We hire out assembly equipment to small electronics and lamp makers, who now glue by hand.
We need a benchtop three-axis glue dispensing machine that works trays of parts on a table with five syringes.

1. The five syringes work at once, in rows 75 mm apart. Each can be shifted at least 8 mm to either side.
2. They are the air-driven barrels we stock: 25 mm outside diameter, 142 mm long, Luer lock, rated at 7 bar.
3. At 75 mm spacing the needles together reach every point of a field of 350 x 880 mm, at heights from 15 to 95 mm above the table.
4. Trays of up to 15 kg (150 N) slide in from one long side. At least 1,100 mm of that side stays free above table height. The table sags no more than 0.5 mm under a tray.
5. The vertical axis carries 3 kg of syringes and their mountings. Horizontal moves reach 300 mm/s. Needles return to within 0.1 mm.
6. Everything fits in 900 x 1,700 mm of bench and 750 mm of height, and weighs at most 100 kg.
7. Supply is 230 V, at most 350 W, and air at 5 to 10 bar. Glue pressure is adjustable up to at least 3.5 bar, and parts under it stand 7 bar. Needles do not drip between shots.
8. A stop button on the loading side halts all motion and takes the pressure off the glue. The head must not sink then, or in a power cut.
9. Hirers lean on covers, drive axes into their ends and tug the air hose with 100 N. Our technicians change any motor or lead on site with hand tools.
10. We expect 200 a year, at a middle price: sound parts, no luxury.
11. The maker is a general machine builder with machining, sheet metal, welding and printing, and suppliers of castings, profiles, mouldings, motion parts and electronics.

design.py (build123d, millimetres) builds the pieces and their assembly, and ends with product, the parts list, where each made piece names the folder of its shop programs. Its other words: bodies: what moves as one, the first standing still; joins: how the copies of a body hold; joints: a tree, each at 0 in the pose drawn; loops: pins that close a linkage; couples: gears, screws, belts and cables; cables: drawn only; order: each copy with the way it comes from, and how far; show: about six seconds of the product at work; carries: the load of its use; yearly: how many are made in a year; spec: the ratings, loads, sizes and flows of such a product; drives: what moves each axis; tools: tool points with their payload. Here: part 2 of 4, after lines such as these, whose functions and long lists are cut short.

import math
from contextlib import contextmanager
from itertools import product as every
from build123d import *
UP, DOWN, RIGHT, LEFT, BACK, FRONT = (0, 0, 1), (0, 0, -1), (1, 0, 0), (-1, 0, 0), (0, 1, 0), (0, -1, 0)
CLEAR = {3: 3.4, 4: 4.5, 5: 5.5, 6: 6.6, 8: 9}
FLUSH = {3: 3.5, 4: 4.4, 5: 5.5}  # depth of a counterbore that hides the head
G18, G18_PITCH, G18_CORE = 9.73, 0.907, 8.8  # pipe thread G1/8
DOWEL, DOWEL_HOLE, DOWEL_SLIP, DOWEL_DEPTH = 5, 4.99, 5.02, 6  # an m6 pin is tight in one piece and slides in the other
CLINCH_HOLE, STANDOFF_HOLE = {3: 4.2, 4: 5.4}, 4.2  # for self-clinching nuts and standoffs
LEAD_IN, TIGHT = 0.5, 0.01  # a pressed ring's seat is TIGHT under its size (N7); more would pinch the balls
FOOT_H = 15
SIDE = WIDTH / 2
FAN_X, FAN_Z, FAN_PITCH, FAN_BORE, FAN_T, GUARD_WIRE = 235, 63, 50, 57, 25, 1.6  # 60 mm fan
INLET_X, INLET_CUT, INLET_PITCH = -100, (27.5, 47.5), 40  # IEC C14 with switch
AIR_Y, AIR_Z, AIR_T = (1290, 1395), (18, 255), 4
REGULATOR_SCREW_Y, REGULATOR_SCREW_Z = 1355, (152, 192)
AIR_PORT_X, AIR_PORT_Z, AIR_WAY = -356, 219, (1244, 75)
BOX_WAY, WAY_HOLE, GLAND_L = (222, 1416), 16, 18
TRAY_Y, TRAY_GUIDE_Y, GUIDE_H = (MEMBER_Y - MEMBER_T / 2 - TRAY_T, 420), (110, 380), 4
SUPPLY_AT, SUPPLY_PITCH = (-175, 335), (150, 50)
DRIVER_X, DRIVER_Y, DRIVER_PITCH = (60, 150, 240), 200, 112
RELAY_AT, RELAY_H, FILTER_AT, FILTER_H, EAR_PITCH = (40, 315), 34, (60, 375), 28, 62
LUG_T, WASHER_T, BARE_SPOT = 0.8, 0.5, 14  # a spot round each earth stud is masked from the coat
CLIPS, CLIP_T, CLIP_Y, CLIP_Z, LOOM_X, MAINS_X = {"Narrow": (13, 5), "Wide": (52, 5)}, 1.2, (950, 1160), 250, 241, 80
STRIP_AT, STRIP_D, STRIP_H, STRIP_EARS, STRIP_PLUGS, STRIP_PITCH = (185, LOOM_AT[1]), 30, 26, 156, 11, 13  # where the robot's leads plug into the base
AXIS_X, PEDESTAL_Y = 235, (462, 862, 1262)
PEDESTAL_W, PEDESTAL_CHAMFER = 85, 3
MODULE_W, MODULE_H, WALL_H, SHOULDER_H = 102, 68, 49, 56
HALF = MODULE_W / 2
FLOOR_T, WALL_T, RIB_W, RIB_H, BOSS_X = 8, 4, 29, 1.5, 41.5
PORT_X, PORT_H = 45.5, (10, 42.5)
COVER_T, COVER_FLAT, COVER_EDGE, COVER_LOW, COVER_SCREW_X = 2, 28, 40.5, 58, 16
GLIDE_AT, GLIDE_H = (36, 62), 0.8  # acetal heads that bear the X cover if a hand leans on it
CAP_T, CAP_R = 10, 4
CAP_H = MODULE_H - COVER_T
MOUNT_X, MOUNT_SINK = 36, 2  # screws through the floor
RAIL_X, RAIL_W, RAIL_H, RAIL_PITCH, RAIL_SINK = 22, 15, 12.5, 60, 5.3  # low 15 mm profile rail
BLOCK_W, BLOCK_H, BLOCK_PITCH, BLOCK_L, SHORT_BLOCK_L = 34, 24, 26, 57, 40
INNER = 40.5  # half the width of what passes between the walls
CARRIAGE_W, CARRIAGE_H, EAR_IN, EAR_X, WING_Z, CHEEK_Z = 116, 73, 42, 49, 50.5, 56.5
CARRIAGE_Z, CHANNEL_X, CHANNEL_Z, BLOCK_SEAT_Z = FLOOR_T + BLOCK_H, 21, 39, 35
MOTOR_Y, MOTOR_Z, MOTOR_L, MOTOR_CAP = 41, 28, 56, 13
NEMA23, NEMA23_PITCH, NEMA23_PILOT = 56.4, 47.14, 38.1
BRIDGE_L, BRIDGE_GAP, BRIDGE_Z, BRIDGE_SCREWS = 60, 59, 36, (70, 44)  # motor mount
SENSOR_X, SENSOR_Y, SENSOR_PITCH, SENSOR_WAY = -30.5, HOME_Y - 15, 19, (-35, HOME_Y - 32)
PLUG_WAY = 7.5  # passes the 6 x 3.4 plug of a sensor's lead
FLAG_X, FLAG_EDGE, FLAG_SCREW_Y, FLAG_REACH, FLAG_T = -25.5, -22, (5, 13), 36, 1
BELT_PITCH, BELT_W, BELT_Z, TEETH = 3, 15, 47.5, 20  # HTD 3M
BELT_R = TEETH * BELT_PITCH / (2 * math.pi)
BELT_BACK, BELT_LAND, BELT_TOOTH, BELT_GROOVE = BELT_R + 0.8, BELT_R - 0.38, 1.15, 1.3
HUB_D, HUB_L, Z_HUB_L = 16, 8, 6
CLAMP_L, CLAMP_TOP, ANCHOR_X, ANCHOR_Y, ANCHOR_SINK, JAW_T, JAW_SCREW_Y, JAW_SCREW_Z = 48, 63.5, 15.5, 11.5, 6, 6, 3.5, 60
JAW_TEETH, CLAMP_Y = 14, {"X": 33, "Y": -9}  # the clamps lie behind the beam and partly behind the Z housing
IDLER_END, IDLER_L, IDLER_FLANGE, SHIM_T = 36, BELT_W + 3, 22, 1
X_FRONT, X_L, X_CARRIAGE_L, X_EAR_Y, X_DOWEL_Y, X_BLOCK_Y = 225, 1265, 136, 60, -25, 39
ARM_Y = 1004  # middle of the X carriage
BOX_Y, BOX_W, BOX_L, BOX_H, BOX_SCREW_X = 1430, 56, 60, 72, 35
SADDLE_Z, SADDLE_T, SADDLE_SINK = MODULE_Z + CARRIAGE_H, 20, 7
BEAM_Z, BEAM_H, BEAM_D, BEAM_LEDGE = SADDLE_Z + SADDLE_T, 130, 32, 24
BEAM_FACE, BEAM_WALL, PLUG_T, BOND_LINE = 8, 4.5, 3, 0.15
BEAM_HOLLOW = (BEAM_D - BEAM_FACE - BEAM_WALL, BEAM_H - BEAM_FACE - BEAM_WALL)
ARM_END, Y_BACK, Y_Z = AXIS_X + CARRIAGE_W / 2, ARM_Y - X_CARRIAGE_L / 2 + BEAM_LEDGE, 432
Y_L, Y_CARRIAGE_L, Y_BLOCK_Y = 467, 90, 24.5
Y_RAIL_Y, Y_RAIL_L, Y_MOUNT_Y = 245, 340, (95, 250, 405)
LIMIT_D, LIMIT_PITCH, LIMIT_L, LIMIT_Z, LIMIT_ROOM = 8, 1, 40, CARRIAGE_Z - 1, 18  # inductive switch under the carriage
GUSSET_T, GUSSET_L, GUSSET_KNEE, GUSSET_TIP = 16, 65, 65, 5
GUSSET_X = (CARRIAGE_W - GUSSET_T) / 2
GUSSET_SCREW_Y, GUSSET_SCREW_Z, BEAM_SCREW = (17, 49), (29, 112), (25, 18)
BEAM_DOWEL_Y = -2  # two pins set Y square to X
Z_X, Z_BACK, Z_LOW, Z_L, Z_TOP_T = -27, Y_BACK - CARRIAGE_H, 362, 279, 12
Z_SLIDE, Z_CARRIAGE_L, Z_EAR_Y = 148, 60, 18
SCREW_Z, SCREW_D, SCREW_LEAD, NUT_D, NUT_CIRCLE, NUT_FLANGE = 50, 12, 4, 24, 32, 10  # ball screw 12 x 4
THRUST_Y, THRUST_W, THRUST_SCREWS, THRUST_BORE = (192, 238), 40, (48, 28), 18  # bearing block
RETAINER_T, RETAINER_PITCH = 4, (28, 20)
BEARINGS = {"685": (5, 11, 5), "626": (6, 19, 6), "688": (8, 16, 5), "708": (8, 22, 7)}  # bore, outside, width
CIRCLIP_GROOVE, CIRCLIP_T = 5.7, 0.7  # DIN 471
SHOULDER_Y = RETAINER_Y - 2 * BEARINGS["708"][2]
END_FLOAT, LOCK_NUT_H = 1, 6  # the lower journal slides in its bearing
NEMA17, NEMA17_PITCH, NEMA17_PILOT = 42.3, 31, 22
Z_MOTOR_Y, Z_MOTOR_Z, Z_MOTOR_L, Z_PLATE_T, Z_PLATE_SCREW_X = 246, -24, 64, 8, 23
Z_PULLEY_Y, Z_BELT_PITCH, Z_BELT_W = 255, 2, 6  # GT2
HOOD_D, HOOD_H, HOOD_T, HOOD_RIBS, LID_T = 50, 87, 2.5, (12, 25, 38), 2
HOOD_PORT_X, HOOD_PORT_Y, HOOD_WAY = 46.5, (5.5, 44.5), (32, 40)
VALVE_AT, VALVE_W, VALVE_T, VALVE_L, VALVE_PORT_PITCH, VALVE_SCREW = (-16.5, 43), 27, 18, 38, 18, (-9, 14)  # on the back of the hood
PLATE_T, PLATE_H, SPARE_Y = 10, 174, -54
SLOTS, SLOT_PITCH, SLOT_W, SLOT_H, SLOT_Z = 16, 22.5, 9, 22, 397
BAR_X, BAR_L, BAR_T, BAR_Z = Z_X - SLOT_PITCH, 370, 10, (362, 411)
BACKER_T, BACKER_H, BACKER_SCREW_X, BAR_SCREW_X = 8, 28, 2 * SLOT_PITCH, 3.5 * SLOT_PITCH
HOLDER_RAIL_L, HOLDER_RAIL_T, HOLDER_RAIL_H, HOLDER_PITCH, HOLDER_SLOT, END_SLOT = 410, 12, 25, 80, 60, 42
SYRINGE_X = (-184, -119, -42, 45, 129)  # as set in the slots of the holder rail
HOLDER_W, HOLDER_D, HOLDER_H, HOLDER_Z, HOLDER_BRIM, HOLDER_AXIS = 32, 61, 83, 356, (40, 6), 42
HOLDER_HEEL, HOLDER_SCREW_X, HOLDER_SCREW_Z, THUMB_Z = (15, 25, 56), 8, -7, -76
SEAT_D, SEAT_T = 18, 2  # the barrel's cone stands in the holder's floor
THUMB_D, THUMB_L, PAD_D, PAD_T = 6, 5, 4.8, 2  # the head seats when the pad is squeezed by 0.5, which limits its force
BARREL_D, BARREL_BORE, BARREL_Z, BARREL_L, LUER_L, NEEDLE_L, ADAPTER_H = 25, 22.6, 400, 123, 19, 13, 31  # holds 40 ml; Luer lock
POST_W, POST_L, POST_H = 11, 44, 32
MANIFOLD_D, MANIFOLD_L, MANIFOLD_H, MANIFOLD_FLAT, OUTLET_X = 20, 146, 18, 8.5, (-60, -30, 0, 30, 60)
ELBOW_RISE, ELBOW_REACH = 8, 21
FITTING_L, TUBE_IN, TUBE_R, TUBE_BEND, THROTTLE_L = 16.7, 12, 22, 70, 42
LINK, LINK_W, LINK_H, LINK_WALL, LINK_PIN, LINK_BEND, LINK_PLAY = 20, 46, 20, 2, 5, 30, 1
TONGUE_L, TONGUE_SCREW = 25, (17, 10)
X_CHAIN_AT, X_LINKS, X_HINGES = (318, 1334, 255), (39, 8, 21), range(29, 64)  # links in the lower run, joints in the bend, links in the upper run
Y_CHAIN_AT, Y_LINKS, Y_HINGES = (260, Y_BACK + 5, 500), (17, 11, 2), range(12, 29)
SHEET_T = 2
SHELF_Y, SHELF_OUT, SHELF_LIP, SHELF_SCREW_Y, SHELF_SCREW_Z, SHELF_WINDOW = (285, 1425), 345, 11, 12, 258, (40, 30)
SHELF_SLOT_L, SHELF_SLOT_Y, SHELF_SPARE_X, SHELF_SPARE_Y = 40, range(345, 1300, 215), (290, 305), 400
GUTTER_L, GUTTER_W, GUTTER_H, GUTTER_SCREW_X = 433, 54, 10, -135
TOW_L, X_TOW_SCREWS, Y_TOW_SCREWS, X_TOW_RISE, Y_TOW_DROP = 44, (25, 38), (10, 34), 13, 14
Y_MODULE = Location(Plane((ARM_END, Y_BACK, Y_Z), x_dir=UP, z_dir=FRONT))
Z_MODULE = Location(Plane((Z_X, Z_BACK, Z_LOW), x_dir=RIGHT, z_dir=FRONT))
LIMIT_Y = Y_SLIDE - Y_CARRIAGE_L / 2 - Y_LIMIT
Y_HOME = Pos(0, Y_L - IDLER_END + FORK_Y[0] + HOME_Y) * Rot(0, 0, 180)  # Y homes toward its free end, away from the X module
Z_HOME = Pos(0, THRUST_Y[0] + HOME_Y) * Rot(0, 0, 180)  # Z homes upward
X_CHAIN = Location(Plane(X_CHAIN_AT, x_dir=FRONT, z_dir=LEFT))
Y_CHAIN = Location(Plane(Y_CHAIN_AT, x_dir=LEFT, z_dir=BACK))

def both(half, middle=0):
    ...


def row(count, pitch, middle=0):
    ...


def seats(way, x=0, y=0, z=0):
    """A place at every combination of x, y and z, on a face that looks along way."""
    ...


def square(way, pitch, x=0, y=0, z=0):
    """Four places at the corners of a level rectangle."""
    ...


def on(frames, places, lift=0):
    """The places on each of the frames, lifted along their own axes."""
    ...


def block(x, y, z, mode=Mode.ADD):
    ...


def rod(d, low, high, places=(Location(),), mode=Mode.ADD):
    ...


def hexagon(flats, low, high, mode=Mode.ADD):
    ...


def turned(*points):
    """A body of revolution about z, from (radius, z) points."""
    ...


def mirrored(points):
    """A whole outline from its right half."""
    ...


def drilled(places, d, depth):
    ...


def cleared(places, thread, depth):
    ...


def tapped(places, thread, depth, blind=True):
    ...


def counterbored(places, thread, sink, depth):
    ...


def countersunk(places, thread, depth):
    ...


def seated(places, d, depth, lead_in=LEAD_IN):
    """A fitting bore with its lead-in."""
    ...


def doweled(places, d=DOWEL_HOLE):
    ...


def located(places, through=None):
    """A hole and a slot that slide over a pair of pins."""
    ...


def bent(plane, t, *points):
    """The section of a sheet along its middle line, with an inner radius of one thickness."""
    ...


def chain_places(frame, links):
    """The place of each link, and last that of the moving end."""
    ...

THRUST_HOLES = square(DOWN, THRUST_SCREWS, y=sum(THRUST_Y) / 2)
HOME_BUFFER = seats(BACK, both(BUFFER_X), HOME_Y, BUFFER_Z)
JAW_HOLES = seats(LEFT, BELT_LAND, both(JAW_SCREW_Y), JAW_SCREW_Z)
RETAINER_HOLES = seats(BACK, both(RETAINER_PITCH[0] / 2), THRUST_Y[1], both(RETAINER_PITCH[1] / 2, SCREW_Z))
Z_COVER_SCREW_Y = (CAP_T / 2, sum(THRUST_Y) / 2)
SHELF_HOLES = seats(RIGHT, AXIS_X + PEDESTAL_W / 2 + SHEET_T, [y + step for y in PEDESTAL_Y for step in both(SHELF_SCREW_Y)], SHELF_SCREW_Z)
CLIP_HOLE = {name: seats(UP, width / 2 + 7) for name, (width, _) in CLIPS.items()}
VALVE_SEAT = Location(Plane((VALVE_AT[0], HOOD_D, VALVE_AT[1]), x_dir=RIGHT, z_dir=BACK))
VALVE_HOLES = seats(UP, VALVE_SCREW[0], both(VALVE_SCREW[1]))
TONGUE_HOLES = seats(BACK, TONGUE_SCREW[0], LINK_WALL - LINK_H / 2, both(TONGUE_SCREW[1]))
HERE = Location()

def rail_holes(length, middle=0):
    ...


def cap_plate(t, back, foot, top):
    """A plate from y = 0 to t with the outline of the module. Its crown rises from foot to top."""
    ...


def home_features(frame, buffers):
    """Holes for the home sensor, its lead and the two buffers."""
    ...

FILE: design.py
def make_belt_jaw():
    with BuildPart() as jaw:
        block((BELT_LAND - JAW_T, BELT_LAND), both(CLAMP_L / 2 - 2.5), (CHANNEL_Z + 0.5, CLAMP_TOP))
        with BuildSketch(Plane.YZ.offset(BELT_LAND)):  # half the grooves for each end of the belt
            with Locations((0, BELT_Z - 2)), GridLocations(BELT_PITCH, 0, JAW_TEETH, 1):
                SlotCenterToCenter(BELT_W + 4, 2.1, rotation=90)
        extrude(amount=-1.3, mode=Mode.SUBTRACT)
        cleared(on(HERE, JAW_HOLES, JAW_T), 3, JAW_T)
    return jaw.part


def make_home_flag():
    with BuildPart() as flag:
        block((SENSOR_X + 1.5, FLAG_EDGE), (-FLAG_REACH, FLAG_SCREW_Y[1] + 5), (0, FLAG_T))
        extrude(bent(Plane.XZ.offset(6), FLAG_T, (FLAG_EDGE, FLAG_T / 2), (SENSOR_X, FLAG_T / 2), (SENSOR_X, -13.5)), amount=FLAG_REACH - 6, dir=FRONT)
        cleared(seats(UP, FLAG_X, FLAG_SCREW_Y, FLAG_T), 3, FLAG_T)
    return flag.part


# ---- Made pieces: arm
SADDLE_HOLES = (seats(DOWN, both(BEAM_SCREW[0]), Y_BACK + BEAM_SCREW[1] - ARM_Y)
                + seats(DOWN, both(GUSSET_X), [Y_BACK + BEAM_D + y - ARM_Y for y in GUSSET_SCREW_Y]))


def make_arm_saddle():
    with BuildPart() as saddle:
        block(both(CARRIAGE_W / 2), both(X_CARRIAGE_L / 2), (0, SADDLE_T))
        cleared(seats(UP, both(EAR_X), both(X_EAR_Y), SADDLE_T), 5, SADDLE_T)
        counterbored(SADDLE_HOLES, 5, SADDLE_SINK, SADDLE_T)
        located(seats(DOWN, both(EAR_X), X_DOWEL_Y))
        located(seats(UP, both(EAR_X), Y_BACK + BEAM_DOWEL_Y - ARM_Y, SADDLE_T))
        cleared(seats(UP, ANCHOR_X, both(ANCHOR_Y, CLAMP_Y["X"]), SADDLE_T), 5, SADDLE_T)  # a key reaches the belt clamp
    return saddle.part


def beam_section():
    """The Y module's back lies on x = 0, and its lower side on the ledge."""
    ledge = Y_Z - HALF - BEAM_Z
    with BuildSketch() as section:
        Polygon((-BEAM_LEDGE, 0), (BEAM_D, 0), (BEAM_D, BEAM_H), (0, BEAM_H), (0, ledge), (-BEAM_LEDGE, ledge), align=None)
        with Locations((BEAM_FACE, BEAM_FACE)):  # hollow
            RectangleRounded(*BEAM_HOLLOW, 2, align=Align.MIN, mode=Mode.SUBTRACT)
    return section.sketch


def make_arm_beam():
    """Its supported end lies on x = 0."""
    middle, rise, module = -CARRIAGE_W / 2, Y_Z - BEAM_Z, Pos(-ARM_END, -Y_BACK, -BEAM_Z) * Y_MODULE
    with BuildPart() as beam:
        extrude(Plane.YZ * beam_section(), amount=Y_L, dir=LEFT)
        with BuildSketch(Plane.XZ):  # window for the Y motor and its leads
            with Locations((-MOTOR_Y - 5, rise - 4)):
                RectangleRounded(70, 68, 7)
        extrude(amount=-BEAM_D, mode=Mode.SUBTRACT)
        tapped(seats(FRONT, [-y for y in Y_MOUNT_Y], 0, both(MOUNT_X, rise)), 5, BEAM_FACE, blind=False)
        counterbored(seats(FRONT, both(GUSSET_X, middle), 0, GUSSET_SCREW_Z), 5, BEAM_FACE + 1, BEAM_D)
        counterbored(seats(UP, both(EAR_X, middle), ARM_Y - X_EAR_Y - Y_BACK, rise - HALF), 5, rise - HALF - BEAM_FACE + 0.5, rise - HALF)
        tapped(seats(DOWN, both(BEAM_SCREW[0], middle), BEAM_SCREW[1]), 5, BEAM_FACE, blind=False)
        doweled(seats(DOWN, both(EAR_X, middle), BEAM_DOWEL_Y))
        drilled(on(module, seats(UP, 0, LIMIT_Y)), LIMIT_ROOM, BEAM_FACE)  # the leads of both Y switches run in the hollow
        drilled(on(module * Y_HOME, seats(UP, *SENSOR_WAY)), PLUG_WAY, BEAM_FACE)
        tapped(on(Pos(-ARM_END, Y_CHAIN_AT[1] - Y_BACK, BEAM_H), GUTTER_HOLES), 3, BEAM_WALL, blind=False)
    return beam.part


def make_beam_plug():
    with BuildPart() as plug:
        with BuildSketch():
            RectangleRounded(BEAM_HOLLOW[0] - 2 * BOND_LINE, BEAM_HOLLOW[1] - 2 * BOND_LINE, 2)
        extrude(amount=PLUG_T)
    return plug.part


def make_arm_gusset():
    with BuildPart() as gusset:
        with BuildSketch(Plane.YZ):
            Polygon((0, 0), (GUSSET_L, 0), (GUSSET_L, GUSSET_KNEE), (GUSSET_TIP, BEAM_H), (0, BEAM_H), align=None)
        extrude(amount=GUSSET_T / 2, both=True)
        tapped(seats(DOWN, 0, GUSSET_SCREW_Y) + seats(FRONT, 0, 0, GUSSET_SCREW_Z), 5, 10)
        tapped(on(GUSSETS[1].inverse(), X_TOW_HOLES), 3, 7.5)
    return gusset.part


# ---- Made pieces: chain guides
GUTTER_HOLES = seats(UP, [GUTTER_SCREW_X, Y_CHAIN_AT[0] + TONGUE_SCREW[0]], TONGUE_SCREW[1])
GUTTER_NUT = seats(DOWN, Y_CHAIN_AT[0] + TONGUE_SCREW[0], -TONGUE_SCREW[1])
SHELF_NUTS = seats(DOWN, both(TONGUE_SCREW[1]), TONGUE_SCREW[0], -SHEET_T)
SHELF_AT = Pos(X_CHAIN_AT[0], X_CHAIN_AT[1], X_CHAIN_AT[2] - LINK_H / 2)  # under the first pin


def make_chain_shelf():
    inner, outer, low = AXIS_X + PEDESTAL_W / 2 + SHEET_T / 2 - X_CHAIN_AT[0], SHELF_OUT - SHEET_T / 2 - X_CHAIN_AT[0], -SHEET_T / 2
    with BuildPart() as shelf:
        section = bent(Plane.XZ.offset(X_CHAIN_AT[1] - SHELF_Y[0]), SHEET_T, (inner, LINK_H - 0.5), (inner, low), (outer, low), (outer, SHELF_LIP - SHEET_T))
        extrude(section, amount=SHELF_Y[1] - SHELF_Y[0], dir=BACK)
        fillet([edge for edge in shelf.edges().filter_by(Axis.X) if edge.center().Z > 2 * SHEET_T], 3)
        with BuildSketch():  # the loom comes up here
            with Locations((0, TONGUE_L + 2 + SHELF_WINDOW[1] / 2)):
                RectangleRounded(*SHELF_WINDOW, 3)
        extrude(amount=-SHEET_T, mode=Mode.SUBTRACT)
        cleared(on(SHELF_AT.inverse(), SHELF_HOLES), 5, SHEET_T)
        with BuildSketch(Plane.YZ.offset(inner)):  # slots for other pedestal spacings
            with Locations(*[(y - X_CHAIN_AT[1], SHELF_SCREW_Z - SHELF_AT.position.Z) for y in SHELF_SLOT_Y]):
                SlotOverall(SHELF_SLOT_L, CLEAR[5])
        extrude(amount=SHEET_T / 2, both=True, mode=Mode.SUBTRACT)
        cleared(seats(UP, [x - X_CHAIN_AT[0] for x in SHELF_SPARE_X], SHELF_SPARE_Y - X_CHAIN_AT[1]), 4, SHEET_T)
        drilled(SHELF_NUTS, CLINCH_HOLE[3], SHEET_T)
    return shelf.part


def make_chain_gutter():
    edge = (GUTTER_W - SHEET_T) / 2
    with BuildPart() as gutter:
        extrude(bent(Plane.YZ.offset(ARM_END), SHEET_T, (-edge, GUTTER_H), (-edge, SHEET_T / 2), (edge, SHEET_T / 2), (edge, GUTTER_H)), amount=GUTTER_L, dir=LEFT)
        fillet(gutter.edges().filter_by(Axis.Y).group_by(Axis.Z)[-1], 3)
        cleared(on(HERE, GUTTER_HOLES, SHEET_T), 3, SHEET_T)
        drilled(GUTTER_NUT, CLINCH_HOLE[3], SHEET_T)
    return gutter.part


def tow_bracket(reach, rise, screw_y):
    """An angle on the face x = 0 that holds a chain's moving end under z = 0, its last pin at y = 0."""
    with BuildPart() as bracket:
        tip = rise + math.copysign(5, rise)
        extrude(bent(Plane.XZ.offset(-1), SHEET_T, (SHEET_T / 2, tip), (SHEET_T / 2, SHEET_T / 2), (reach + LINK_W / 2, SHEET_T / 2)), amount=TOW_L - 1, dir=BACK)
        cleared(seats(UP, both(TONGUE_SCREW[1], reach), TONGUE_SCREW[0], SHEET_T) + seats(RIGHT, SHEET_T, screw_y, rise), 3, SHEET_T)
    return bracket.part


def make_x_tow_bracket():
    return tow_bracket(X_CHAIN_AT[0] - ARM_END, X_TOW_RISE, X_TOW_SCREWS)


def make_y_tow_bracket():
    with BuildPart() as bracket:
        add(tow_bracket(Y_CHAIN_AT[1] - Z_BACK - HOOD_D, -Y_TOW_DROP, Y_TOW_SCREWS))
        mirror(about=Plane.YZ, mode=Mode.REPLACE)
    return bracket.part


# ---- Made pieces: Z drive
X_PLACES, Y_PLACES = chain_places(X_CHAIN, X_LINKS), chain_places(Y_CHAIN, Y_LINKS)
X_TOW = Pos(ARM_END, X_PLACES[-1].position.Y, X_PLACES[-1].position.Z + LINK_H / 2)
Y_TOW = Pos(Y_PLACES[-1].position.X, Z_BACK + HOOD_D, Y_PLACES[-1].position.Z + LINK_H / 2) * Rot(0, 0, -90)
X_TOW_HOLES = on(X_TOW, seats(RIGHT, 0, X_TOW_SCREWS, X_TOW_RISE))
Y_TOW_HOLES = on(Y_TOW, seats(LEFT, 0, Y_TOW_SCREWS, -Y_TOW_DROP))
GUSSETS = seats(UP, both(GUSSET_X, AXIS_X), Y_BACK + BEAM_D, BEAM_Z)
Z_TOP = Z_MODULE * Pos(0, Z_L - Z_TOP_T)


def make_bearing_block():
    with BuildPart() as body:
        with BuildSketch(Plane.XZ.offset(-THRUST_Y[0])):
            Polygon(*mirrored([(RIB_W / 2 + 0.1, FLOOR_T + RIB_H + 0.5), (RIB_W / 2 + 0.1, FLOOR_T), (INNER, FLOOR_T), (INNER, BRIDGE_Z), (THRUST_W / 2, BRIDGE_Z), (THRUST_W / 2, CAP_H)]), align=None)
        extrude(amount=THRUST_Y[1] - THRUST_Y[0], dir=BACK)
        seated(seats(BACK, 0, THRUST_Y[1], SCREW_Z), BEARINGS["708"][1], THRUST_Y[1] - SHOULDER_Y)
        drilled(seats(BACK, 0, THRUST_Y[1], SCREW_Z), THRUST_BORE, THRUST_Y[1] - THRUST_Y[0])
        tapped(RETAINER_HOLES + seats(UP, both(COVER_SCREW_X), Z_COVER_SCREW_Y[1], CAP_H), 3, 7.5)
        tapped(on(HERE, THRUST_HOLES, -FLOOR_T), 4, 10)
        home_features(Z_HOME, HOME_BUFFER)
    return body.part


def make_bearing_retainer():
    with BuildPart() as retainer:
        with BuildSketch():
            RectangleRounded(RETAINER_PITCH[0] + 10, RETAINER_PITCH[1] + 10, 3)
            Circle(THRUST_BORE / 2, mode=Mode.SUBTRACT)
        extrude(amount=RETAINER_T)
        cleared(square(UP, RETAINER_PITCH, z=RETAINER_T), 3, RETAINER_T)
    return retainer.part


def make_z_motor_plate():
    with BuildPart() as plate:
        block(both(30), (Z_MOTOR_Z, NEMA17 / 2 + 1), (0, Z_PLATE_T))
        with BuildSketch():  # NEMA 17 face, in slots that tension the belt
            SlotCenterToCenter(2, NEMA17_PILOT + 0.2, rotation=90)
            with GridLocations(NEMA17_PITCH, NEMA17_PITCH, 2, 2):
                SlotCenterToCenter(2, CLEAR[3], rotation=90)
        extrude(amount=Z_PLATE_T, mode=Mode.SUBTRACT)
        tapped(seats(FRONT, both(Z_PLATE_SCREW_X), Z_MOTOR_Z, Z_PLATE_T / 2), 4, 10)
    return plate.part


def make_z_top_plate():
    with BuildPart() as plate:
        cap_plate(Z_TOP_T, -HOOD_D, (COVER_EDGE - 1, COVER_LOW + 1.3), (COVER_FLAT - 1, MODULE_H))
        with BuildSketch(Plane.XZ):  # room for the pulleys
            with Locations((0, (SCREW_Z + Z_MOTOR_Z) / 2)):
                SlotCenterToCenter(SCREW_Z - Z_MOTOR_Z, 22, rotation=90)
        extrude(amount=-7, mode=Mode.SUBTRACT)
        cleared(seats(BACK, both(PORT_X), Z_TOP_T, PORT_H), 4, Z_TOP_T)
        counterbored(seats(BACK, both(HOOD_PORT_X), Z_TOP_T, [-y for y in HOOD_PORT_Y]), 3, FLUSH[3], Z_TOP_T)
        tapped(on(Z_TOP.inverse(), Y_TOW_HOLES), 3, 7.5)
    return plate.part


def hood_section():
    with BuildSketch() as section:
        Rectangle(MODULE_W, HOOD_D, align=(Align.CENTER, Align.MIN))
        fillet(section.vertices().group_by(Axis.Y)[-1], CAP_R)
        Rectangle(MODULE_W - 2 * HOOD_T, HOOD_D - HOOD_T, align=(Align.CENTER, Align.MIN), mode=Mode.SUBTRACT)
        with Locations(*every(both(HALF), HOOD_RIBS)):  # flutes between the ribs
            Rectangle(2, 5, mode=Mode.SUBTRACT)
        for side in (-1, 1):
            with Locations(*[(side * HOOD_PORT_X, y) for y in HOOD_PORT_Y]):  # screw ports
                RectangleRounded(6, 7, 1)
                Circle(1.25, mode=Mode.SUBTRACT)
                with Locations((-side * 2, 0)):
                    Rectangle(4, 1.7, mode=Mode.SUBTRACT)
    return section.sketch


def make_motor_hood():
    with BuildPart() as hood:
        extrude(hood_section(), amount=HOOD_H)
        tapped(seats(UP, both(HOOD_PORT_X), HOOD_PORT_Y, HOOD_H) + seats(DOWN, both(HOOD_PORT_X), HOOD_PORT_Y), 3, 9, blind=False)
        drilled(seats(BACK, HOOD_WAY[0], HOOD_D, HOOD_WAY[1]), WAY_HOLE, HOOD_T)
        drilled(on(VALVE_SEAT, VALVE_HOLES), CLINCH_HOLE[3], HOOD_T)
    return hood.part


def make_hood_lid():
    with BuildPart() as lid:
        block(both(HALF), (0, HOOD_D), (0, LID_T))
        fillet(lid.edges().filter_by(Axis.Z).group_by(Axis.Y)[-1], CAP_R)
        cleared(seats(UP, both(HOOD_PORT_X), HOOD_PORT_Y, LID_T), 3, LID_T)
    return lid.part


# ---- Made pieces: head
def make_z_plate():
    top = Z_CARRIAGE_L / 2
    with BuildPart() as plate:
        block(both(CARRIAGE_W / 2), (top - PLATE_H, top), (0, PLATE_T))
        counterbored(seats(UP, both(EAR_X), both(Z_EAR_Y), PLATE_T), 5, FLUSH[5], PLATE_T)
        cleared(seats(UP, both(EAR_X), SPARE_Y, PLATE_T), 5, PLATE_T)
        located(seats(DOWN, both(EAR_X)))
        tapped(seats(UP, both(BACKER_SCREW_X), SLOT_Z - Z_LOW - Z_SLIDE, PLATE_T), 5, PLATE_T, blind=False)
    return plate.part


def make_bar_backer():
    with BuildPart() as backer:
        block(both(BAR_L / 2), (-BACKER_T, 0), both(BACKER_H / 2))
        countersunk(seats(FRONT, both(BACKER_SCREW_X, Z_X - BAR_X), -BACKER_T), 5, BACKER_T)
        tapped(seats(FRONT, both(BAR_SCREW_X), -BACKER_T), 6, BACKER_T, blind=False)
    return backer.part


def make_slotted_bar():
    """The slots let the bar be shifted in steps, and levelled."""
    with BuildPart() as bar:
        block(both(BAR_L / 2), (-BAR_T, 0), [z - SLOT_Z for z in BAR_Z])
        with BuildSketch(Plane.XZ):
            with GridLocations(SLOT_PITCH, 0, SLOTS, 1):
                RectangleRounded(SLOT_W, SLOT_H, 3.5)
        extrude(amount=BAR_T, mode=Mode.SUBTRACT)
        tapped(seats(DOWN, row(4, HOLDER_PITCH, Z_X - BAR_X), -BAR_T / 2, BAR_Z[0] - SLOT_Z), 4, 12)
    return bar.part


def make_holder_rail():
    with BuildPart() as rail:
        block(both(HOLDER_RAIL_L / 2), (-HOLDER_RAIL_T, 0), (-HOLDER_RAIL_H, 0))
        with BuildSketch(Plane.XZ):
            with Locations((0, HOLDER_Z + HOLDER_SCREW_Z - BAR_Z[0])):
                with GridLocations(HOLDER_PITCH, 0, len(SYRINGE_X) - 2, 1):
                    SlotOverall(HOLDER_SLOT, CLEAR[4])
                with GridLocations((len(SYRINGE_X) - 1) * HOLDER_PITCH - HOLDER_SLOT + END_SLOT, 0, 2, 1):
                    SlotOverall(END_SLOT, CLEAR[4])
        extrude(amount=HOLDER_RAIL_T, mode=Mode.SUBTRACT)
        cleared(seats(UP, row(4, HOLDER_PITCH), -BAR_T / 2), 4, HOLDER_RAIL_H)
    return rail.part


def make_syringe_holder():
    front, (near, far, heel) = HOLDER_AXIS - HOLDER_D, HOLDER_HEEL
    with BuildPart() as holder:
        with BuildSketch(Plane.YZ) as side:
            Polygon((front, 0), (front, -HOLDER_H), (HOLDER_AXIS - far, -HOLDER_H), (HOLDER_AXIS - near, -heel), (HOLDER_AXIS, -heel), (HOLDER_AXIS, 0), align=None)
            fillet([v for v in side.vertices() if v.X == HOLDER_AXIS - near], 9)
        extrude(amount=HOLDER_W / 2, both=True)
        block(both(HOLDER_BRIM[0] / 2), (front, HOLDER_AXIS), (-HOLDER_BRIM[1], 0))
        seated(seats(UP), BARREL_D + 0.2, HOLDER_H - SEAT_T)
        drilled(seats(UP), SEAT_D, HOLDER_H)
        tapped(seats(FRONT, 0, front, THUMB_Z), THUMB_D, -front, blind=False)
        tapped(seats(BACK, both(HOLDER_SCREW_X), HOLDER_AXIS, HOLDER_SCREW_Z), 4, 10)
    return holder.part


def make_manifold():
    with BuildPart() as manifold:
        Cylinder(MANIFOLD_D / 2, MANIFOLD_L, rotation=(0, 90, 0))
        chamfer(manifold.edges().filter_by(GeomType.CIRCLE), LEAD_IN)
        block(both(MANIFOLD_L / 2), (-MANIFOLD_D, -MANIFOLD_FLAT), both(MANIFOLD_D), Mode.SUBTRACT)
        drilled(seats(RIGHT, MANIFOLD_L / 2), G18_CORE, MANIFOLD_L)
        drilled(seats(RIGHT, MANIFOLD_L / 2) + seats(LEFT, -MANIFOLD_L / 2), G18, 8)  # ports G1/8
        tapped(seats(FRONT, OUTLET_X, -MANIFOLD_FLAT), 5, MANIFOLD_FLAT - 1, blind=False)
    return manifold.part


def make_manifold_post():
    with BuildPart() as post:
        block(both(POST_W / 2), both(POST_L / 2), (0, POST_H))
        seated(seats(RIGHT, POST_W / 2, 0, MANIFOLD_H), MANIFOLD_D + 0.1, POST_W)
        counterbored(seats(UP, 0, both((PORT_H[1] - PORT_H[0]) / 2), POST_H), 4, FLUSH[4], POST_H)
        tapped(seats(UP, z=POST_H), 4, POST_H - MANIFOLD_H, blind=False)
    return post.part


# ---- Bought pieces: fasteners
def make_cap_screw(d, length):  # ISO 4762
    head, key = {3: (5.5, 2.5), 4: (7, 3), 5: (8.5, 4), 8: (13, 6)}[d]
    with BuildPart() as screw:
        turned((0, -length), (d / 2, -length), (d / 2, 0), (head / 2, 0), (head / 2, 0.9 * d), (head / 2 - 0.1 * d, d), (0, d))
        hexagon(key, 0.45 * d, d, Mode.SUBTRACT)
    return screw.part


def make_button_screw(d, length):  # ISO 7380
    head, key = {3: (5.7, 2), 4: (7.6, 2.5), 5: (9.5, 3), 6: (10.5, 4)}[d]
    with BuildPart() as screw:
        turned((0, -length), (d / 2, -length), (d / 2, 0), (head / 2, 0), (0.46 * head, 0.22 * d), (0.62 * key, 0.55 * d), (0, 0.55 * d))
        hexagon(key, 0.2 * d, d, Mode.SUBTRACT)
    return screw.part


def make_flush_screw(d, length):  # ISO 10642
    with BuildPart() as screw:
        turned((0, -length), (d / 2, -length), (d / 2, -0.62 * d), (1.12 * d, 0), (0, 0))
        hexagon({3: 2, 4: 2.5, 5: 3}[d], -0.44 * d, 0, Mode.SUBTRACT)
    return screw.part


def make_pan_screw(d, length):  # ISO 7045
    with BuildPart() as screw:
        turned((0, -length), (d / 2, -length), (d / 2, 0), (d, 0), (d, 0.4 * d), (0.6 * d, 0.75 * d), (0, 0.75 * d))
        with Locations(Pos(0, 0, 0.75 * d), Pos(0, 0, 0.75 * d) * Rot(0, 0, 90)):
            Box(d, 0.2 * d, 0.8 * d, mode=Mode.SUBTRACT)
    return screw.part


def make_set_screw(d, length):  # ISO 4026
    with BuildPart() as screw:
        rod(d, -length, 0)
        hexagon(d / 2, -length / 2, 0, Mode.SUBTRACT)
    return screw.part


def make_thumb_screw():
    with BuildPart() as screw:
        turned((0, -THUMB_L), (THUMB_D / 2, -THUMB_L), (THUMB_D / 2, 0), (5, 0), (5, 4.5), (4.5, 5), (0, 5))
        with Locations((0, 0, 2.5)), PolarLocations(5, 16):  # knurl
            Box(0.6, 0.8, 5, mode=Mode.SUBTRACT)
        drilled(seats(DOWN, z=-THUMB_L), PAD_D / 2, PAD_T)
    return screw.part


def make_thumb_pad():
    with BuildPart() as pad:
        rod(PAD_D, -THUMB_L - PAD_T, -THUMB_L)
        rod(PAD_D / 2, -THUMB_L, PAD_T - THUMB_L)
    return pad.part


def make_tray_guide():  # DIN 923 M6
    with BuildPart() as screw:
        turned((0, -9), (3, -9), (3, 0), (4, 0), (4, GUIDE_H), (6.5, GUIDE_H), (6.5, GUIDE_H + 3.1), (0, GUIDE_H + 3.1))
        block(both(0.8), both(6.5), (GUIDE_H + 1.5, GUIDE_H + 3.1), Mode.SUBTRACT)
    return screw.part


def make_sensor_post():
    with BuildPart() as post:
        hexagon(5.5, FLOOR_T - BRIDGE_Z, 0)
        rod(3, FLOOR_T - BRIDGE_Z - 6, FLOOR_T - BRIDGE_Z)
        drilled([HERE], 3, 7)
    return post.part


def make_cover_glide():
    with BuildPart() as glide:
        turned((0, -5), (1.5, -5), (1.5, 0), (3, 0), (2.2, GLIDE_H), (0, GLIDE_H))
        hexagon(1.5, -1, GLIDE_H, Mode.SUBTRACT)
    return glide.part


def make_nut(d, flats, height):
    with BuildPart() as nut:
        hexagon(flats, 0, height)
        Hole(d / 2)
    return nut.part


LOCK_SEAT = seats(BACK, 0, 6.5, LOCK_NUT_H / 2)


def make_lock_nut():
    with BuildPart() as nut:
        add(make_nut(8, 13, LOCK_NUT_H))
        drilled(LOCK_SEAT, 3, 4)
    return nut.part


def make_dowel(length, d=DOWEL):  # ISO 2338
    with BuildPart() as pin:
        rod(d, 0, length)
        chamfer(pin.edges().filter_by(GeomType.CIRCLE), LEAD_IN)
    return pin.part


def make_ring(bore, outside, height):
    with BuildPart() as ring:
        rod(outside, 0, height)
        Hole(bore / 2)
    return ring.part


def make_clinch_nut(d, head, height):
    with BuildPart() as nut:
        rod(CLINCH_HOLE[d], -0.9, 0)
        rod(head, 0, height)
        Hole(d / 2)
    return nut.part


def make_inner_ring(size):
    bore, outside, width = BEARINGS[size]
    land = bore + 0.32 * (outside - bore)
    with BuildPart() as ring:
        rod(land, 0, width / 3, seats(UP, z=(0, 2 * width / 3)))
        rod(land - 0.6, 0, width)  # raceway
        Hole(bore / 2)
    return ring.part


def make_outer_ring(size):
    bore, outside, width = BEARINGS[size]
    land = bore + 0.32 * (outside - bore) + 0.1
    with BuildPart() as ring:
        rod(outside, 0, width)
        drilled(seats(UP, z=width) + seats(DOWN), land, width / 3 + 0.05)
        Hole(land / 2 - 0.3)
    return ring.part


def make_foot():
    with BuildPart() as foot:
        turned((0, -FOOT_H), (12.5, -FOOT_H), (15, 0), (3, 0), (3, 10), (0, 10))
    return foot.part


def make_buffer(height):
    with BuildPart() as buffer:
        turned((0, -4), (1.5, -4), (1.5, 0), (5, 0), (4.8, height), (0, height))
    return buffer.part


def make_circlip():  # DIN 471 for a 6 mm shaft
    with BuildPart() as clip:
        add(make_ring(CIRCLIP_GROOVE, 8.4, CIRCLIP_T))
        block((0, 5), both(0.4), (0, CIRCLIP_T), Mode.SUBTRACT)
    return clip.part


def make_grommet(hole, t):
    r = hole / 2
    with BuildPart() as grommet:
        turned((r - 2, 1.5), (r - 2, -t - 1.5), (r, -t - 1.5), (r + 0.8, -t), (r, -t), (r, 0), (r + 2, 0), (r + 1.5, 1.5))
    return grommet.part


def make_cable_clip(size):
    width, height = CLIPS[size]
    with BuildPart() as clip:
        block(both(width / 2 + CLIP_T), both(5), (0, height + CLIP_T))
        block((0, width / 2 + 12), both(5), (0, CLIP_T))
        block(both(width / 2), both(5), (0, height), Mode.SUBTRACT)
        cleared(on(HERE, CLIP_HOLE[size], CLIP_T), 4, CLIP_T)
    return clip.part


def make_cable_tie():
    with BuildPart() as tie:
        rod(19, -1.5, 1.5)
        block((8.5, 12.5), both(2.5), both(2))
        Hole(8.4)
    return tie.part


# ---- Bought pieces: guides and drives
def rail_section(play=0):
    with BuildSketch(Plane.XZ) as section:
        Rectangle(RAIL_W + 2 * play, RAIL_H + play, align=(Align.CENTER, Align.MIN))
        with Locations(*[(x, RAIL_H - 5) for x in both(RAIL_W / 2)]):  # ball tracks
            Rectangle(4 - 2 * play, 4 - 2 * play, mode=Mode.SUBTRACT)
    return section.sketch

def make_rail(length):
    with BuildPart() as rail:
        extrude(rail_section(), amount=length / 2, both=True)
        counterbored(seats(UP, 0, rail_holes(length), RAIL_H), 4, RAIL_SINK, RAIL_H)
    return rail.part


LONG_BLOCK_THREADS = square(UP, (BLOCK_PITCH, BLOCK_PITCH), z=BLOCK_H)
SHORT_BLOCK_THREADS = seats(UP, both(BLOCK_PITCH / 2), 0, BLOCK_H)


def make_guide_block(length, threads):
    with BuildPart() as guide:
        block(both(BLOCK_W / 2), both(length / 2 - 8.5), (4.5, BLOCK_H))
        block(both(BLOCK_W / 2 - 0.5), both(length / 2), (4.5, BLOCK_H - 1))  # end caps with wipers
        extrude(rail_section(0.03), amount=length, both=True, mode=Mode.SUBTRACT)
        drilled(threads, 4, 6)
    return guide.part


def motor_stack(side, low, high, corner):
    with BuildSketch(Plane.XY.offset(low)) as outline:
        Rectangle(side, side)
        chamfer(outline.vertices(), corner)
    extrude(outline.sketch, amount=high - low)


def screw_ways(low, high):
    """The corners of a NEMA 23 body are cut away for its screws."""
    with BuildSketch(Plane.XY.offset(low)) as ways:
        with GridLocations(NEMA23_PITCH + 10, NEMA23_PITCH + 10, 2, 2):
            RectangleRounded(20, 20, 5)
    extrude(ways.sketch, amount=high - low, mode=Mode.SUBTRACT)


CAP_KEY = (both(3), (-NEMA23 / 2, 3 - NEMA23 / 2), (6 - MOTOR_L, MOTOR_CAP - MOTOR_L))  # clocks the rear cap
ENCODER_X = -10


def make_stepper_motor():
    with BuildPart() as motor:
        motor_stack(NEMA23, MOTOR_CAP - MOTOR_L, 0, 2)
        screw_ways(-MOTOR_L, -5)
        rod(NEMA23_PILOT, 0, 1.6)
        block(both(4), (NEMA23 / 2, NEMA23 / 2 + 5), (4 - MOTOR_L, MOTOR_CAP + 1 - MOTOR_L))  # keyed plug
        block(*CAP_KEY)
        drilled(square(UP, (NEMA23_PITCH, NEMA23_PITCH)), 5.1, 5)
        Hole(4.05)
    return motor.part


def make_stepper_cap():
    with BuildPart() as cap:
        motor_stack(NEMA23, -MOTOR_L, MOTOR_CAP - MOTOR_L, 2)
        screw_ways(-MOTOR_L, 0)
        block(*CAP_KEY, Mode.SUBTRACT)
        block(both(4, ENCODER_X), (NEMA23 / 2, NEMA23 / 2 + 5), (4 - MOTOR_L, MOTOR_CAP - 1 - MOTOR_L))  # keyed plug of the encoder
    return cap.part


def make_motor_shaft(d, length, flat, flats):
    with BuildPart() as shaft:
        rod(d, -38, length)
        chamfer(shaft.edges().sort_by(Axis.Z)[-1], LEAD_IN)
        with Locations(*[Rot(0, 0, 90 * k) for k in range(flats)]):
            block(both(d), (d / 2 - 0.5, d), flat, Mode.SUBTRACT)
    return shaft.part


Z_MOTOR_THREADS = square(UP, (NEMA17_PITCH, NEMA17_PITCH))


def make_z_motor():
    with BuildPart() as motor:
        motor_stack(NEMA17, -40, 0, 4)
        rod(NEMA17_PILOT, 0, 2)
        block((NEMA17 / 2, NEMA17 / 2 + 12), both(5), (-32, -22))  # keyed plug
        drilled(Z_MOTOR_THREADS, 3, 5)
        Hole(2.55)
    return motor.part


def make_z_brake():
    with BuildPart() as brake:
        rod(41, -Z_MOTOR_L, -40)
        block((18, NEMA17 / 2 + 13), (-12, -4), (-48, -42))  # keyed plug
    return brake.part


HUB_SCREWS = {"Drive pulley": seats(BACK, 0, HUB_D / 2, HUB_L / 2) + seats(LEFT, -HUB_D / 2, 0, HUB_L / 2), "Z pulley": seats(BACK, 0, HUB_D / 2, Z_HUB_L / 2)}


def toothed_wheel(low, pitch, belt_w, under, groove):
    """Teeth between two flanges. under: how far the tips lie inside the pitch circle."""
    r = TEETH * pitch / (2 * math.pi) - under
    with BuildSketch(Plane.XY.offset(low + 1)) as teeth:
        Circle(r)
        with PolarLocations(r, TEETH, 180 / TEETH):
            Rectangle(2 * groove, 0.62 * pitch, mode=Mode.SUBTRACT)
    extrude(teeth.sketch, amount=belt_w + 1)
    rod(round(2 * r + 4), 0, 1, seats(UP, z=(low, low + belt_w + 2)))


def make_drive_pulley():
    with BuildPart() as pulley:
        toothed_wheel(HUB_L, BELT_PITCH, BELT_W, BELT_R - BELT_LAND, BELT_GROOVE)
        rod(HUB_D, 0, HUB_L)
        Hole(4.01)
        drilled(HUB_SCREWS["Drive pulley"], 4, HUB_D / 2)
    return pulley.part


def make_z_pulley():
    with BuildPart() as pulley:
        toothed_wheel(Z_HUB_L, Z_BELT_PITCH, Z_BELT_W, 0.25, 0.8)
        rod(HUB_D, 0, Z_HUB_L)
        Hole(2.51)
        drilled(HUB_SCREWS["Z pulley"], 3, HUB_D / 2)
    return pulley.part


def make_idler_pulley():
    _, outside, width = BEARINGS["685"]
    with BuildPart() as pulley:
        toothed_wheel(-IDLER_L / 2, BELT_PITCH, BELT_W, BELT_R - BELT_LAND, BELT_GROOVE)
        Hole(outside / 2 - 1)
        seated(seats(UP, z=IDLER_L / 2) + seats(DOWN, z=-IDLER_L / 2), outside - TIGHT, width, 0.3)
    return pulley.part


def make_belt(centres, pitch, width, back, under, tooth):
    """An endless toothed belt round pulleys at y = 0 and y = centres."""
    r = TEETH * pitch / (2 * math.pi)
    half = centres + math.pi * r

    def point(s, inside):
        way, s = (1, s) if s < half else (-1, s - half)
        turn = max(s - centres, 0) / r
        return way * (r - inside) * math.cos(turn), centres / 2 + way * (min(s, centres) - centres / 2 + (r - inside) * math.sin(turn))

    flank = [(-0.3, under), (-0.17, under + tooth), (0.17, under + tooth), (0.3, under)]
    teeth = [point((k + 0.5 + along) * pitch, inside) for k in range(round(2 * half / pitch)) for along, inside in flank]
    with BuildSketch() as outline:
        with Locations((0, centres / 2)):
            SlotCenterToCenter(centres, 2 * (r + back), rotation=90)
    with BuildPart() as belt:
        extrude(Face(outline.wire(), [Wire.make_polygon(teeth)]), amount=width, dir=UP)
    return belt.part


def make_drive_belt(length):
    return make_belt(length - MOTOR_Y - IDLER_END, BELT_PITCH, BELT_W, BELT_BACK - BELT_R, BELT_R - BELT_LAND, BELT_TOOTH)


def make_ball_screw():
    """The shoulder for the fixed bearings lies on z = 0."""
    low, top = CAP_T + END_FLOAT - SHOULDER_Y, Z_PULLEY_Y + 15 - SHOULDER_Y
    groove, root = low - BEARINGS["626"][2] - 2 * END_FLOAT, CIRCLIP_GROOVE / 2
    with BuildPart() as screw:
        turned((0, groove - 2), (2.5, groove - 2), (2.99, groove - 1.5), (2.99, groove - 0.8), (root, groove - 0.8), (root, groove), (2.99, groove), (2.99, low), (4.5, low),
               (SCREW_D / 2, low + 1.5), (SCREW_D / 2, -1), (5.5, 0), (4, 0), (4, 21.5), (3.5, 22), (2.5, 22), (2.5, top - 0.5), (2, top), (0, top))
        block(both(3), (2, 3), (top - 17, top), Mode.SUBTRACT)  # flat
    return screw.part


def make_ball_nut():
    with BuildPart() as nut:
        rod(40, -NUT_FLANGE, 0)
        block(both(20), both(15), (-NUT_FLANGE, 0), Mode.INTERSECT)
        with Locations(*[Rot(0, 0, turn) for turn in (-45, 0, 45)]), PolarLocations(NUT_CIRCLE / 2, 2):
            Hole(CLEAR[4] / 2)
        rod(NUT_D - 0.02, 0, 30)
        chamfer(nut.edges().sort_by(Axis.Z)[-1], 0.8)
        Hole(SCREW_D / 2 + 0.1)
    return nut.part


def make_home_sensor():
    with BuildPart() as sensor:
        block(both(3.5), both(13), (0, 2.5))
        block(both(7), both(3.5), (0, 14))
        block(both(2.5), both(3.5), (5, 14), Mode.SUBTRACT)
        block((-7, -3.2), (-6, -3.5), (6.5, 13.5))  # keyed socket
        drilled(seats(UP, 0, both(SENSOR_PITCH / 2), 2.5), 3.2, 2.5)
    return sensor.part


def make_limit_switch():
    """Its sensing face lies on z = 0."""
    with BuildPart() as switch:
        turned((0, -LIMIT_L), (3, -LIMIT_L), (LIMIT_D / 2, 1 - LIMIT_L), (LIMIT_D / 2, -LEAD_IN), (LIMIT_D / 2 - LEAD_IN, 0), (0, 0))
    return switch.part


# ---- Bought pieces: energy chain. A link runs along x from its first pin, and bends toward +y.
CHEEK_IN, CHEEK_OUT = LINK_W / 2 - LINK_WALL + 0.1, LINK_W / 2
LID_GAP = LINK_H / 2 * math.tan(math.radians(LINK_BEND / 2))


def link_lids(half):
    block((0.1, LINK - 0.1), (-LINK_H / 2, LINK_WALL - LINK_H / 2), both(half))
    block((LID_GAP, LINK - LID_GAP), (LINK_H / 2 - LINK_WALL, LINK_H / 2), both(half))


def make_inner_link():
    with BuildPart() as link:
        with BuildSketch(Plane.XY.offset(CHEEK_IN - 0.2)):
            with Locations((LINK / 2, 0)):
                SlotCenterToCenter(LINK, LINK_H - 2 * LINK_WALL - 0.4)
                Rectangle(LINK - 2 * LID_GAP, LINK_H)
        extrude(amount=0.1 - LINK_WALL)
        rod(LINK_PIN, CHEEK_IN - 0.2, CHEEK_OUT, seats(UP, (0, LINK)))
        mirror(about=Plane.XY)
        link_lids(CHEEK_IN - 0.2)
    return link.part


def make_outer_link():
    with BuildPart() as link:
        with BuildSketch(Plane.XY.offset(CHEEK_IN)):
            with Locations((LINK / 2, 0)):
                SlotCenterToCenter(LINK, LINK_H - 0.4)
            with Locations((0, 0), (LINK, 0)):
                Circle(LINK_PIN / 2 + 0.1, mode=Mode.SUBTRACT)
        extrude(amount=CHEEK_OUT - CHEEK_IN)
        mirror(about=Plane.XY)
        link_lids(CHEEK_OUT)
    return link.part


def make_chain_end():
    with BuildPart() as end:
        with BuildSketch(Plane.XY.offset(CHEEK_IN)):
            Circle(LINK_H / 2 - 0.2)
            Rectangle(TONGUE_L, LINK_H, align=(Align.MIN, Align.CENTER))
            Circle(LINK_PIN / 2 + 0.1, mode=Mode.SUBTRACT)
        extrude(amount=CHEEK_OUT - CHEEK_IN)
        mirror(about=Plane.XY)
        block((8, TONGUE_L), (-LINK_H / 2, LINK_WALL - LINK_H / 2), both(CHEEK_OUT))
        cleared(TONGUE_HOLES, 3, LINK_WALL)
    return end.part


# ---- Bought pieces: electrics
FAN_HOLES = square(UP, (FAN_PITCH, FAN_PITCH))


def make_fan_frame():
    with BuildPart() as frame:
        with BuildSketch():
            RectangleRounded(60, 60, 4)
            Circle(FAN_BORE / 2, mode=Mode.SUBTRACT)
        extrude(amount=-FAN_T)
        with BuildSketch(Plane.XY.offset(-FAN_T)):  # motor seat on its struts
            Circle(14)
            with PolarLocations(21, 3):
                Rectangle(17, 3)
        extrude(amount=3)
        rod(8, -FAN_T, -6)
        drilled(FAN_HOLES, 4.3, FAN_T)
    return frame.part


def make_fan_rotor():
    with BuildPart() as rotor:
        rod(30, 4 - FAN_T, -2)
        with Locations(*[Rot(0, 0, k * 360 / 7) * Pos(20, 0, -11.5) * Rot(50, 0, 0) for k in range(7)]):
            Box(14, 18, 1)
        rod(8.1, -FAN_T, -5.95, mode=Mode.SUBTRACT)
    return rotor.part


def make_fan_guard():
    with BuildPart() as guard:
        with Locations(Pos(0, 0, GUARD_WIRE / 2) * Rot(0, 0, 45), Pos(0, 0, GUARD_WIRE / 2) * Rot(0, 0, -45)):
            Box(FAN_PITCH * math.sqrt(2), GUARD_WIRE, GUARD_WIRE)
        rod(7.6, 0, GUARD_WIRE, FAN_HOLES)
        drilled(on(HERE, FAN_HOLES, GUARD_WIRE), 4.4, GUARD_WIRE)
        with Locations((0, 0, 1.25 * GUARD_WIRE)):
            for radius in (6.5, 13, 19.5, 26):
                Torus(radius, GUARD_WIRE / 2)
    return guard.part


def make_push_button():
    with BuildPart() as button:
        turned((0, -24), (7, -24), (7, -14), (8, -14), (8, 0), (10, 0), (9.5, 1.5), (7, 1.5), (7, 1), (0, 1))
    return button.part


def make_pendant_socket():  # GX16
    with BuildPart() as socket:
        turned((0, -12), (8, -12), (8, 0), (9.5, 0), (9.5, 2), (8, 2), (8, 8), (6.3, 8), (6.3, 0), (0, 0))
        block(both(0.8), (5.2, 6.5), (0, 8))  # key
        rod(1.2, 0, 6, PolarLocations(3.2, 4, 45).locations)
    return socket.part


def make_control_body():
    """Collar, threaded neck and contacts of a 22 mm control."""
    with BuildPart() as body:
        turned((0, -14), (11, -14), (11, 0), (14.75, 0), (14.75, 11), (0, 11))
        block(both(7.5), both(7.5), (-36, -14))
    return body.part


def make_stop_head():
    with BuildPart() as head:
        rod(20, 11, 20)
        rod(30, 20, 39)
        fillet(head.edges().sort_by(Axis.Z)[-1], 9)
    return head.part


def make_selector():
    with BuildPart() as selector:
        add(make_control_body())
        rod(25, 11, 20)
        block(both(12), both(3.5), (20, 37))
        fillet(selector.edges().group_by(Axis.Z)[-1], 2)
    return selector.part


def make_mains_inlet():  # IEC C14
    with BuildPart() as inlet:
        with BuildSketch():
            RectangleRounded(31, 51.5, 2)
            SlotCenterToCenter(INLET_PITCH, 10)
        extrude(amount=3)
        with BuildSketch():
            RectangleRounded(INLET_CUT[0] - 0.5, INLET_CUT[1] - 0.5, 2)
        extrude(amount=-24)
        block(both(12.2), (-21.7, -5.3), (-14, 3), Mode.SUBTRACT)
        with Locations((-7, -15.5, -7), (7, -15.5, -7), (0, -11.5, -7)):  # pins
            Box(2, 4, 14)
        with Locations((-7, 10, -27), (7, 10, -27), (0, 6, -27)):  # tabs
            Box(0.8, 4.8, 6)
        block(both(9.5), (8, 20), (3, 6))  # rocker
        block(both(11), (-3, 4), (3, 4))  # fuse drawer
        cleared(seats(UP, both(INLET_PITCH / 2), 0, 3), 3, 3)
    return inlet.part


SUPPLY_THREADS = square(DOWN, SUPPLY_PITCH)


def make_power_supply():
    with BuildPart() as supply:
        block(both(107.5), both(57.5), (0, 30))
        block((90.5, 107.5), both(56), (18, 30), Mode.SUBTRACT)
        rod(7, 18, 20, seats(UP, 99, row(9, 9.5)))  # terminals
        drilled(seats(UP, -50, 0, 30), 57, 2)  # fan
        with Locations((35, 0, 30)), GridLocations(10, 45, 7, 2):  # vents
            Box(4, 35, 2, mode=Mode.SUBTRACT)
        drilled(SUPPLY_THREADS, 4, 4)
    return supply.part


def make_stepper_driver():
    with BuildPart() as driver:
        block(both(37.75), both(59), (0, 3))
        block(both(37.75), both(50), (3, 34))
        for y in ((-45, -20), (-17, 2), (5, 27), (31, 43)):  # plugs for signals, encoder, motor and supply
            block((-34, -22), y, (34, 42))
        with Locations((12, 0, 34)), GridLocations(8, 0, 6, 1):  # fins
            Box(4, 100, 16, mode=Mode.SUBTRACT)
        drilled(seats(UP, 0, both(DRIVER_PITCH / 2), 3), 4.3, 3)
    return driver.part


def make_eared_case(width, height):
    """A relay or filter with two ears and two pairs of tabs"""
    with BuildPart() as case:
        with BuildSketch():
            SlotCenterToCenter(EAR_PITCH, 12)
        extrude(amount=3)
        block(both(25), both(width / 2), (0, height))
        with Locations((0, 0, height + 3)), GridLocations(36, 12, 2, 2):
            Box(6.3, 0.8, 6)
        drilled(seats(UP, both(EAR_PITCH / 2), 0, 3), 4.3, 3)
    return case.part


def make_earth_terminal():
    with BuildPart() as terminal:
        rod(9, 0, LUG_T)
        block((-18, 0), both(2.5), (0, LUG_T))
        block((-18, -9), both(2.5), (0, 5))
        Hole(2.15)
    return terminal.part


def make_plug_strip():
    with BuildPart() as strip:
        with BuildSketch():
            SlotCenterToCenter(STRIP_EARS, 12)
        extrude(amount=3)
        block(both(STRIP_PLUGS * STRIP_PITCH / 2), both(STRIP_D / 2), (0, STRIP_H / 2))
        with Locations((0, 0, STRIP_H / 2)), GridLocations(STRIP_PITCH, 0, STRIP_PLUGS, 1):  # coded plugs
            Box(STRIP_PITCH - 3, STRIP_D - 6, STRIP_H)
        cleared(seats(UP, both(STRIP_EARS / 2), 0, 3), 4, 3)
    return strip.part


def make_junction_box():
    with BuildPart() as box:
        block(both(BOX_W / 2), both(BOX_L / 2), (-BOX_H, 0))
        fillet(box.edges().filter_by(Axis.Z), 5)
        with BuildSketch():
            SlotCenterToCenter(2 * BOX_SCREW_X, 12)
        extrude(amount=-3)
        cleared(seats(UP, both(BOX_SCREW_X)), 4, 3)
        rod(19, 0, GLAND_L, seats(DOWN, BOX_WAY[0] - AXIS_X, BOX_WAY[1] - BOX_Y, -BOX_H))  # cable gland
    return box.part


# ---- Bought pieces: air and syringes
REGULATOR = Pos(-SIDE - AIR_T, AIR_Y[0] + 2, AIR_PORT_Z)
REGULATOR_PORTS = seats(FRONT, AIR_PORT_X + SIDE + AIR_T) + seats(BACK, AIR_PORT_X + SIDE + AIR_T, 100)
LINE_PORT, RELIEF_PORT = seats(DOWN, AIR_PORT_X + SIDE + AIR_T, 15, -75), seats(BACK, -30, 100, -45)  # ahead of the regulator and behind it
REGULATOR_THREADS = on(REGULATOR.inverse(), seats(RIGHT, -SIDE - AIR_T, REGULATOR_SCREW_Y, REGULATOR_SCREW_Z))
VALVE_PORTS = {"in": Location(Plane((VALVE_W / 2, -VALVE_PORT_PITCH / 2, VALVE_T / 2), x_dir=BACK, z_dir=RIGHT)),
               "exhaust": Location(Plane((VALVE_W / 2, VALVE_PORT_PITCH / 2, VALVE_T / 2), x_dir=BACK, z_dir=RIGHT)),
               "out": Location(Plane((0, -VALVE_L / 2, VALVE_T / 2), x_dir=RIGHT, z_dir=FRONT))}
VALVE_PLUG, EJECTOR_PORT = Pos(8, 42, 33), Pos(29, 0, 24)


def make_regulator():
    with BuildPart() as unit:
        block((-48, 0), (0, 100), (-75, 32))
        chamfer(unit.edges().filter_by(Axis.Z).group_by(Axis.X)[0], 4)
        rod(30, 32, 78, seats(UP, -24, 84))  # knob
        rod(38, -140, -75, seats(UP, -26, 72))  # filter bowl
        block((-64, -26), (0, 30), (-110, -75))  # hand slide valve
        rod(40, 0, 14, seats(LEFT, -48, 72))  # gauge
        drilled(REGULATOR_PORTS + LINE_PORT + RELIEF_PORT, G18, 8)
        drilled(REGULATOR_THREADS, 5, 9)
    return unit.part


def make_relief_valve():
    with BuildPart() as valve:
        rod(G18, -6, 0)
        hexagon(14, 0, 6)
        rod(12, 6, 28)
        drilled(seats(DOWN, z=-6), 5, 16)
        drilled(seats(RIGHT, 6, 0, 16), 4, 12)  # blow-off holes
    return valve.part


def make_dispensing_valve():
    with BuildPart() as valve:
        block(both(VALVE_W / 2), both(VALVE_L / 2), (0, VALVE_T))
        block(both(13), (VALVE_L / 2, 53), (0.5, VALVE_T - 0.5))  # coil
        block(both(8), (33, 51), (VALVE_T - 0.5, 38))  # keyed plug
        drilled(VALVE_PORTS.values(), G18, 8)
        drilled(on(HERE, VALVE_HOLES, VALVE_T), 3.3, VALVE_T)
    return valve.part


def make_ejector():  # screws into the valve's exhaust
    with BuildPart() as ejector:
        rod(G18, -6, 0)
        hexagon(12, 0, 4)
        block((-7, 36), both(7), (4, 18))
        rod(9, -6, 0, [EJECTOR_PORT])  # push-in port
        rod(9, 0, 14, seats(BACK, 0, 7, 11))  # silencer
        rod(6, 0, 22, seats(BACK, 16, 7, 11))  # needle and its knob
        rod(12, 22, 32, seats(BACK, 16, 7, 11))
    return ejector.part


def make_air_fitting(tube):  # G1/8
    with BuildPart() as fitting:
        rod(G18, -6, 0)
        hexagon(14, 0, 5)
        rod(tube + 5.8, 5, 18)
        Hole(0.35 * tube)
        drilled(seats(UP, z=18), tube, 15)
    return fitting.part


def make_air_elbow():  # G1/8 for a 6 mm tube
    with BuildPart() as elbow:
        rod(G18, -6, 0)
        hexagon(13, 0, 2)
        rod(12.6, 2, ELBOW_RISE + 6)
        rod(11, 0, ELBOW_REACH, seats(RIGHT, z=ELBOW_RISE))
        drilled(seats(DOWN, z=-6), 4.2, ELBOW_RISE + 7)
        drilled(seats(RIGHT, ELBOW_REACH, 0, ELBOW_RISE), 6, ELBOW_REACH)
    return elbow.part


def make_port_plug():  # G1/8
    with BuildPart() as plug:
        rod(G18, -6, 0)
        rod(14, 0, 2.5)
        hexagon(5, -1, 2.5, Mode.SUBTRACT)
    return plug.part


def push_in(ports):
    drilled(ports, 3.85, TUBE_IN)  # seal and collet squeeze the tube
    drilled(ports, 6, 8)


def make_outlet_fitting():  # M5 for a 4 mm tube
    with BuildPart() as fitting:
        rod(5, -4, 0)
        hexagon(10, 0, 4)
        rod(9.8, 4, FITTING_L - 4)
        Hole(1.25)
        push_in(seats(UP, z=FITTING_L))
    return fitting.part


def make_collar():
    """The release collar of a push-in port, its mouth on z = 0."""
    with BuildPart() as collar:
        turned((2, -8), (3, -8), (3, -4), (4.5, -4), (4.5, -2), (5.5, -2), (5.5, 0), (2, 0))
    return collar.part


def tube_end(lead, tail):
    """Where a feed tube that leaves along +z and bends toward -y enters its throttle."""
    return Pos(0, -TUBE_R, lead) * Rot(TUBE_BEND, 0, 0) * Pos(0, TUBE_R, tail)


def make_feed_tube(lead, tail):
    with BuildPart() as tube:
        with BuildLine() as path:
            first = Line((0, 0, -TUBE_IN), (0, 0, lead))
            bend = TangentArc(first @ 1, tube_end(lead, 0).position, tangent=UP)
            Line(bend @ 1, tube_end(lead, tail + TUBE_IN).position)
        with BuildSketch(Plane.XY.offset(-TUBE_IN)):
            Circle(2)
            Circle(1.25, mode=Mode.SUBTRACT)
        sweep(path=path.line)
    return tube.part


THROTTLE_PORTS, KNOB_SEAT = seats(DOWN) + seats(UP, z=THROTTLE_L), seats(BACK, 0, 13, THROTTLE_L / 2)


def make_throttle():
    with BuildPart() as throttle:
        rod(12, 4, THROTTLE_L - 4)
        block(both(6.5), (-7, 7), both(9, THROTTLE_L / 2))
        rod(12, -13, 0, KNOB_SEAT)
        Hole(1.25)
        push_in(THROTTLE_PORTS)
        drilled(KNOB_SEAT, 4, 6)
    return throttle.part


def make_throttle_knob():
    with BuildPart() as knob:
        hexagon(9, 0, 3)
        turned((0, -5), (2, -5), (2, 9), (4, 9), (4, 14), (3.3, 15), (0, 15))
    return knob.part
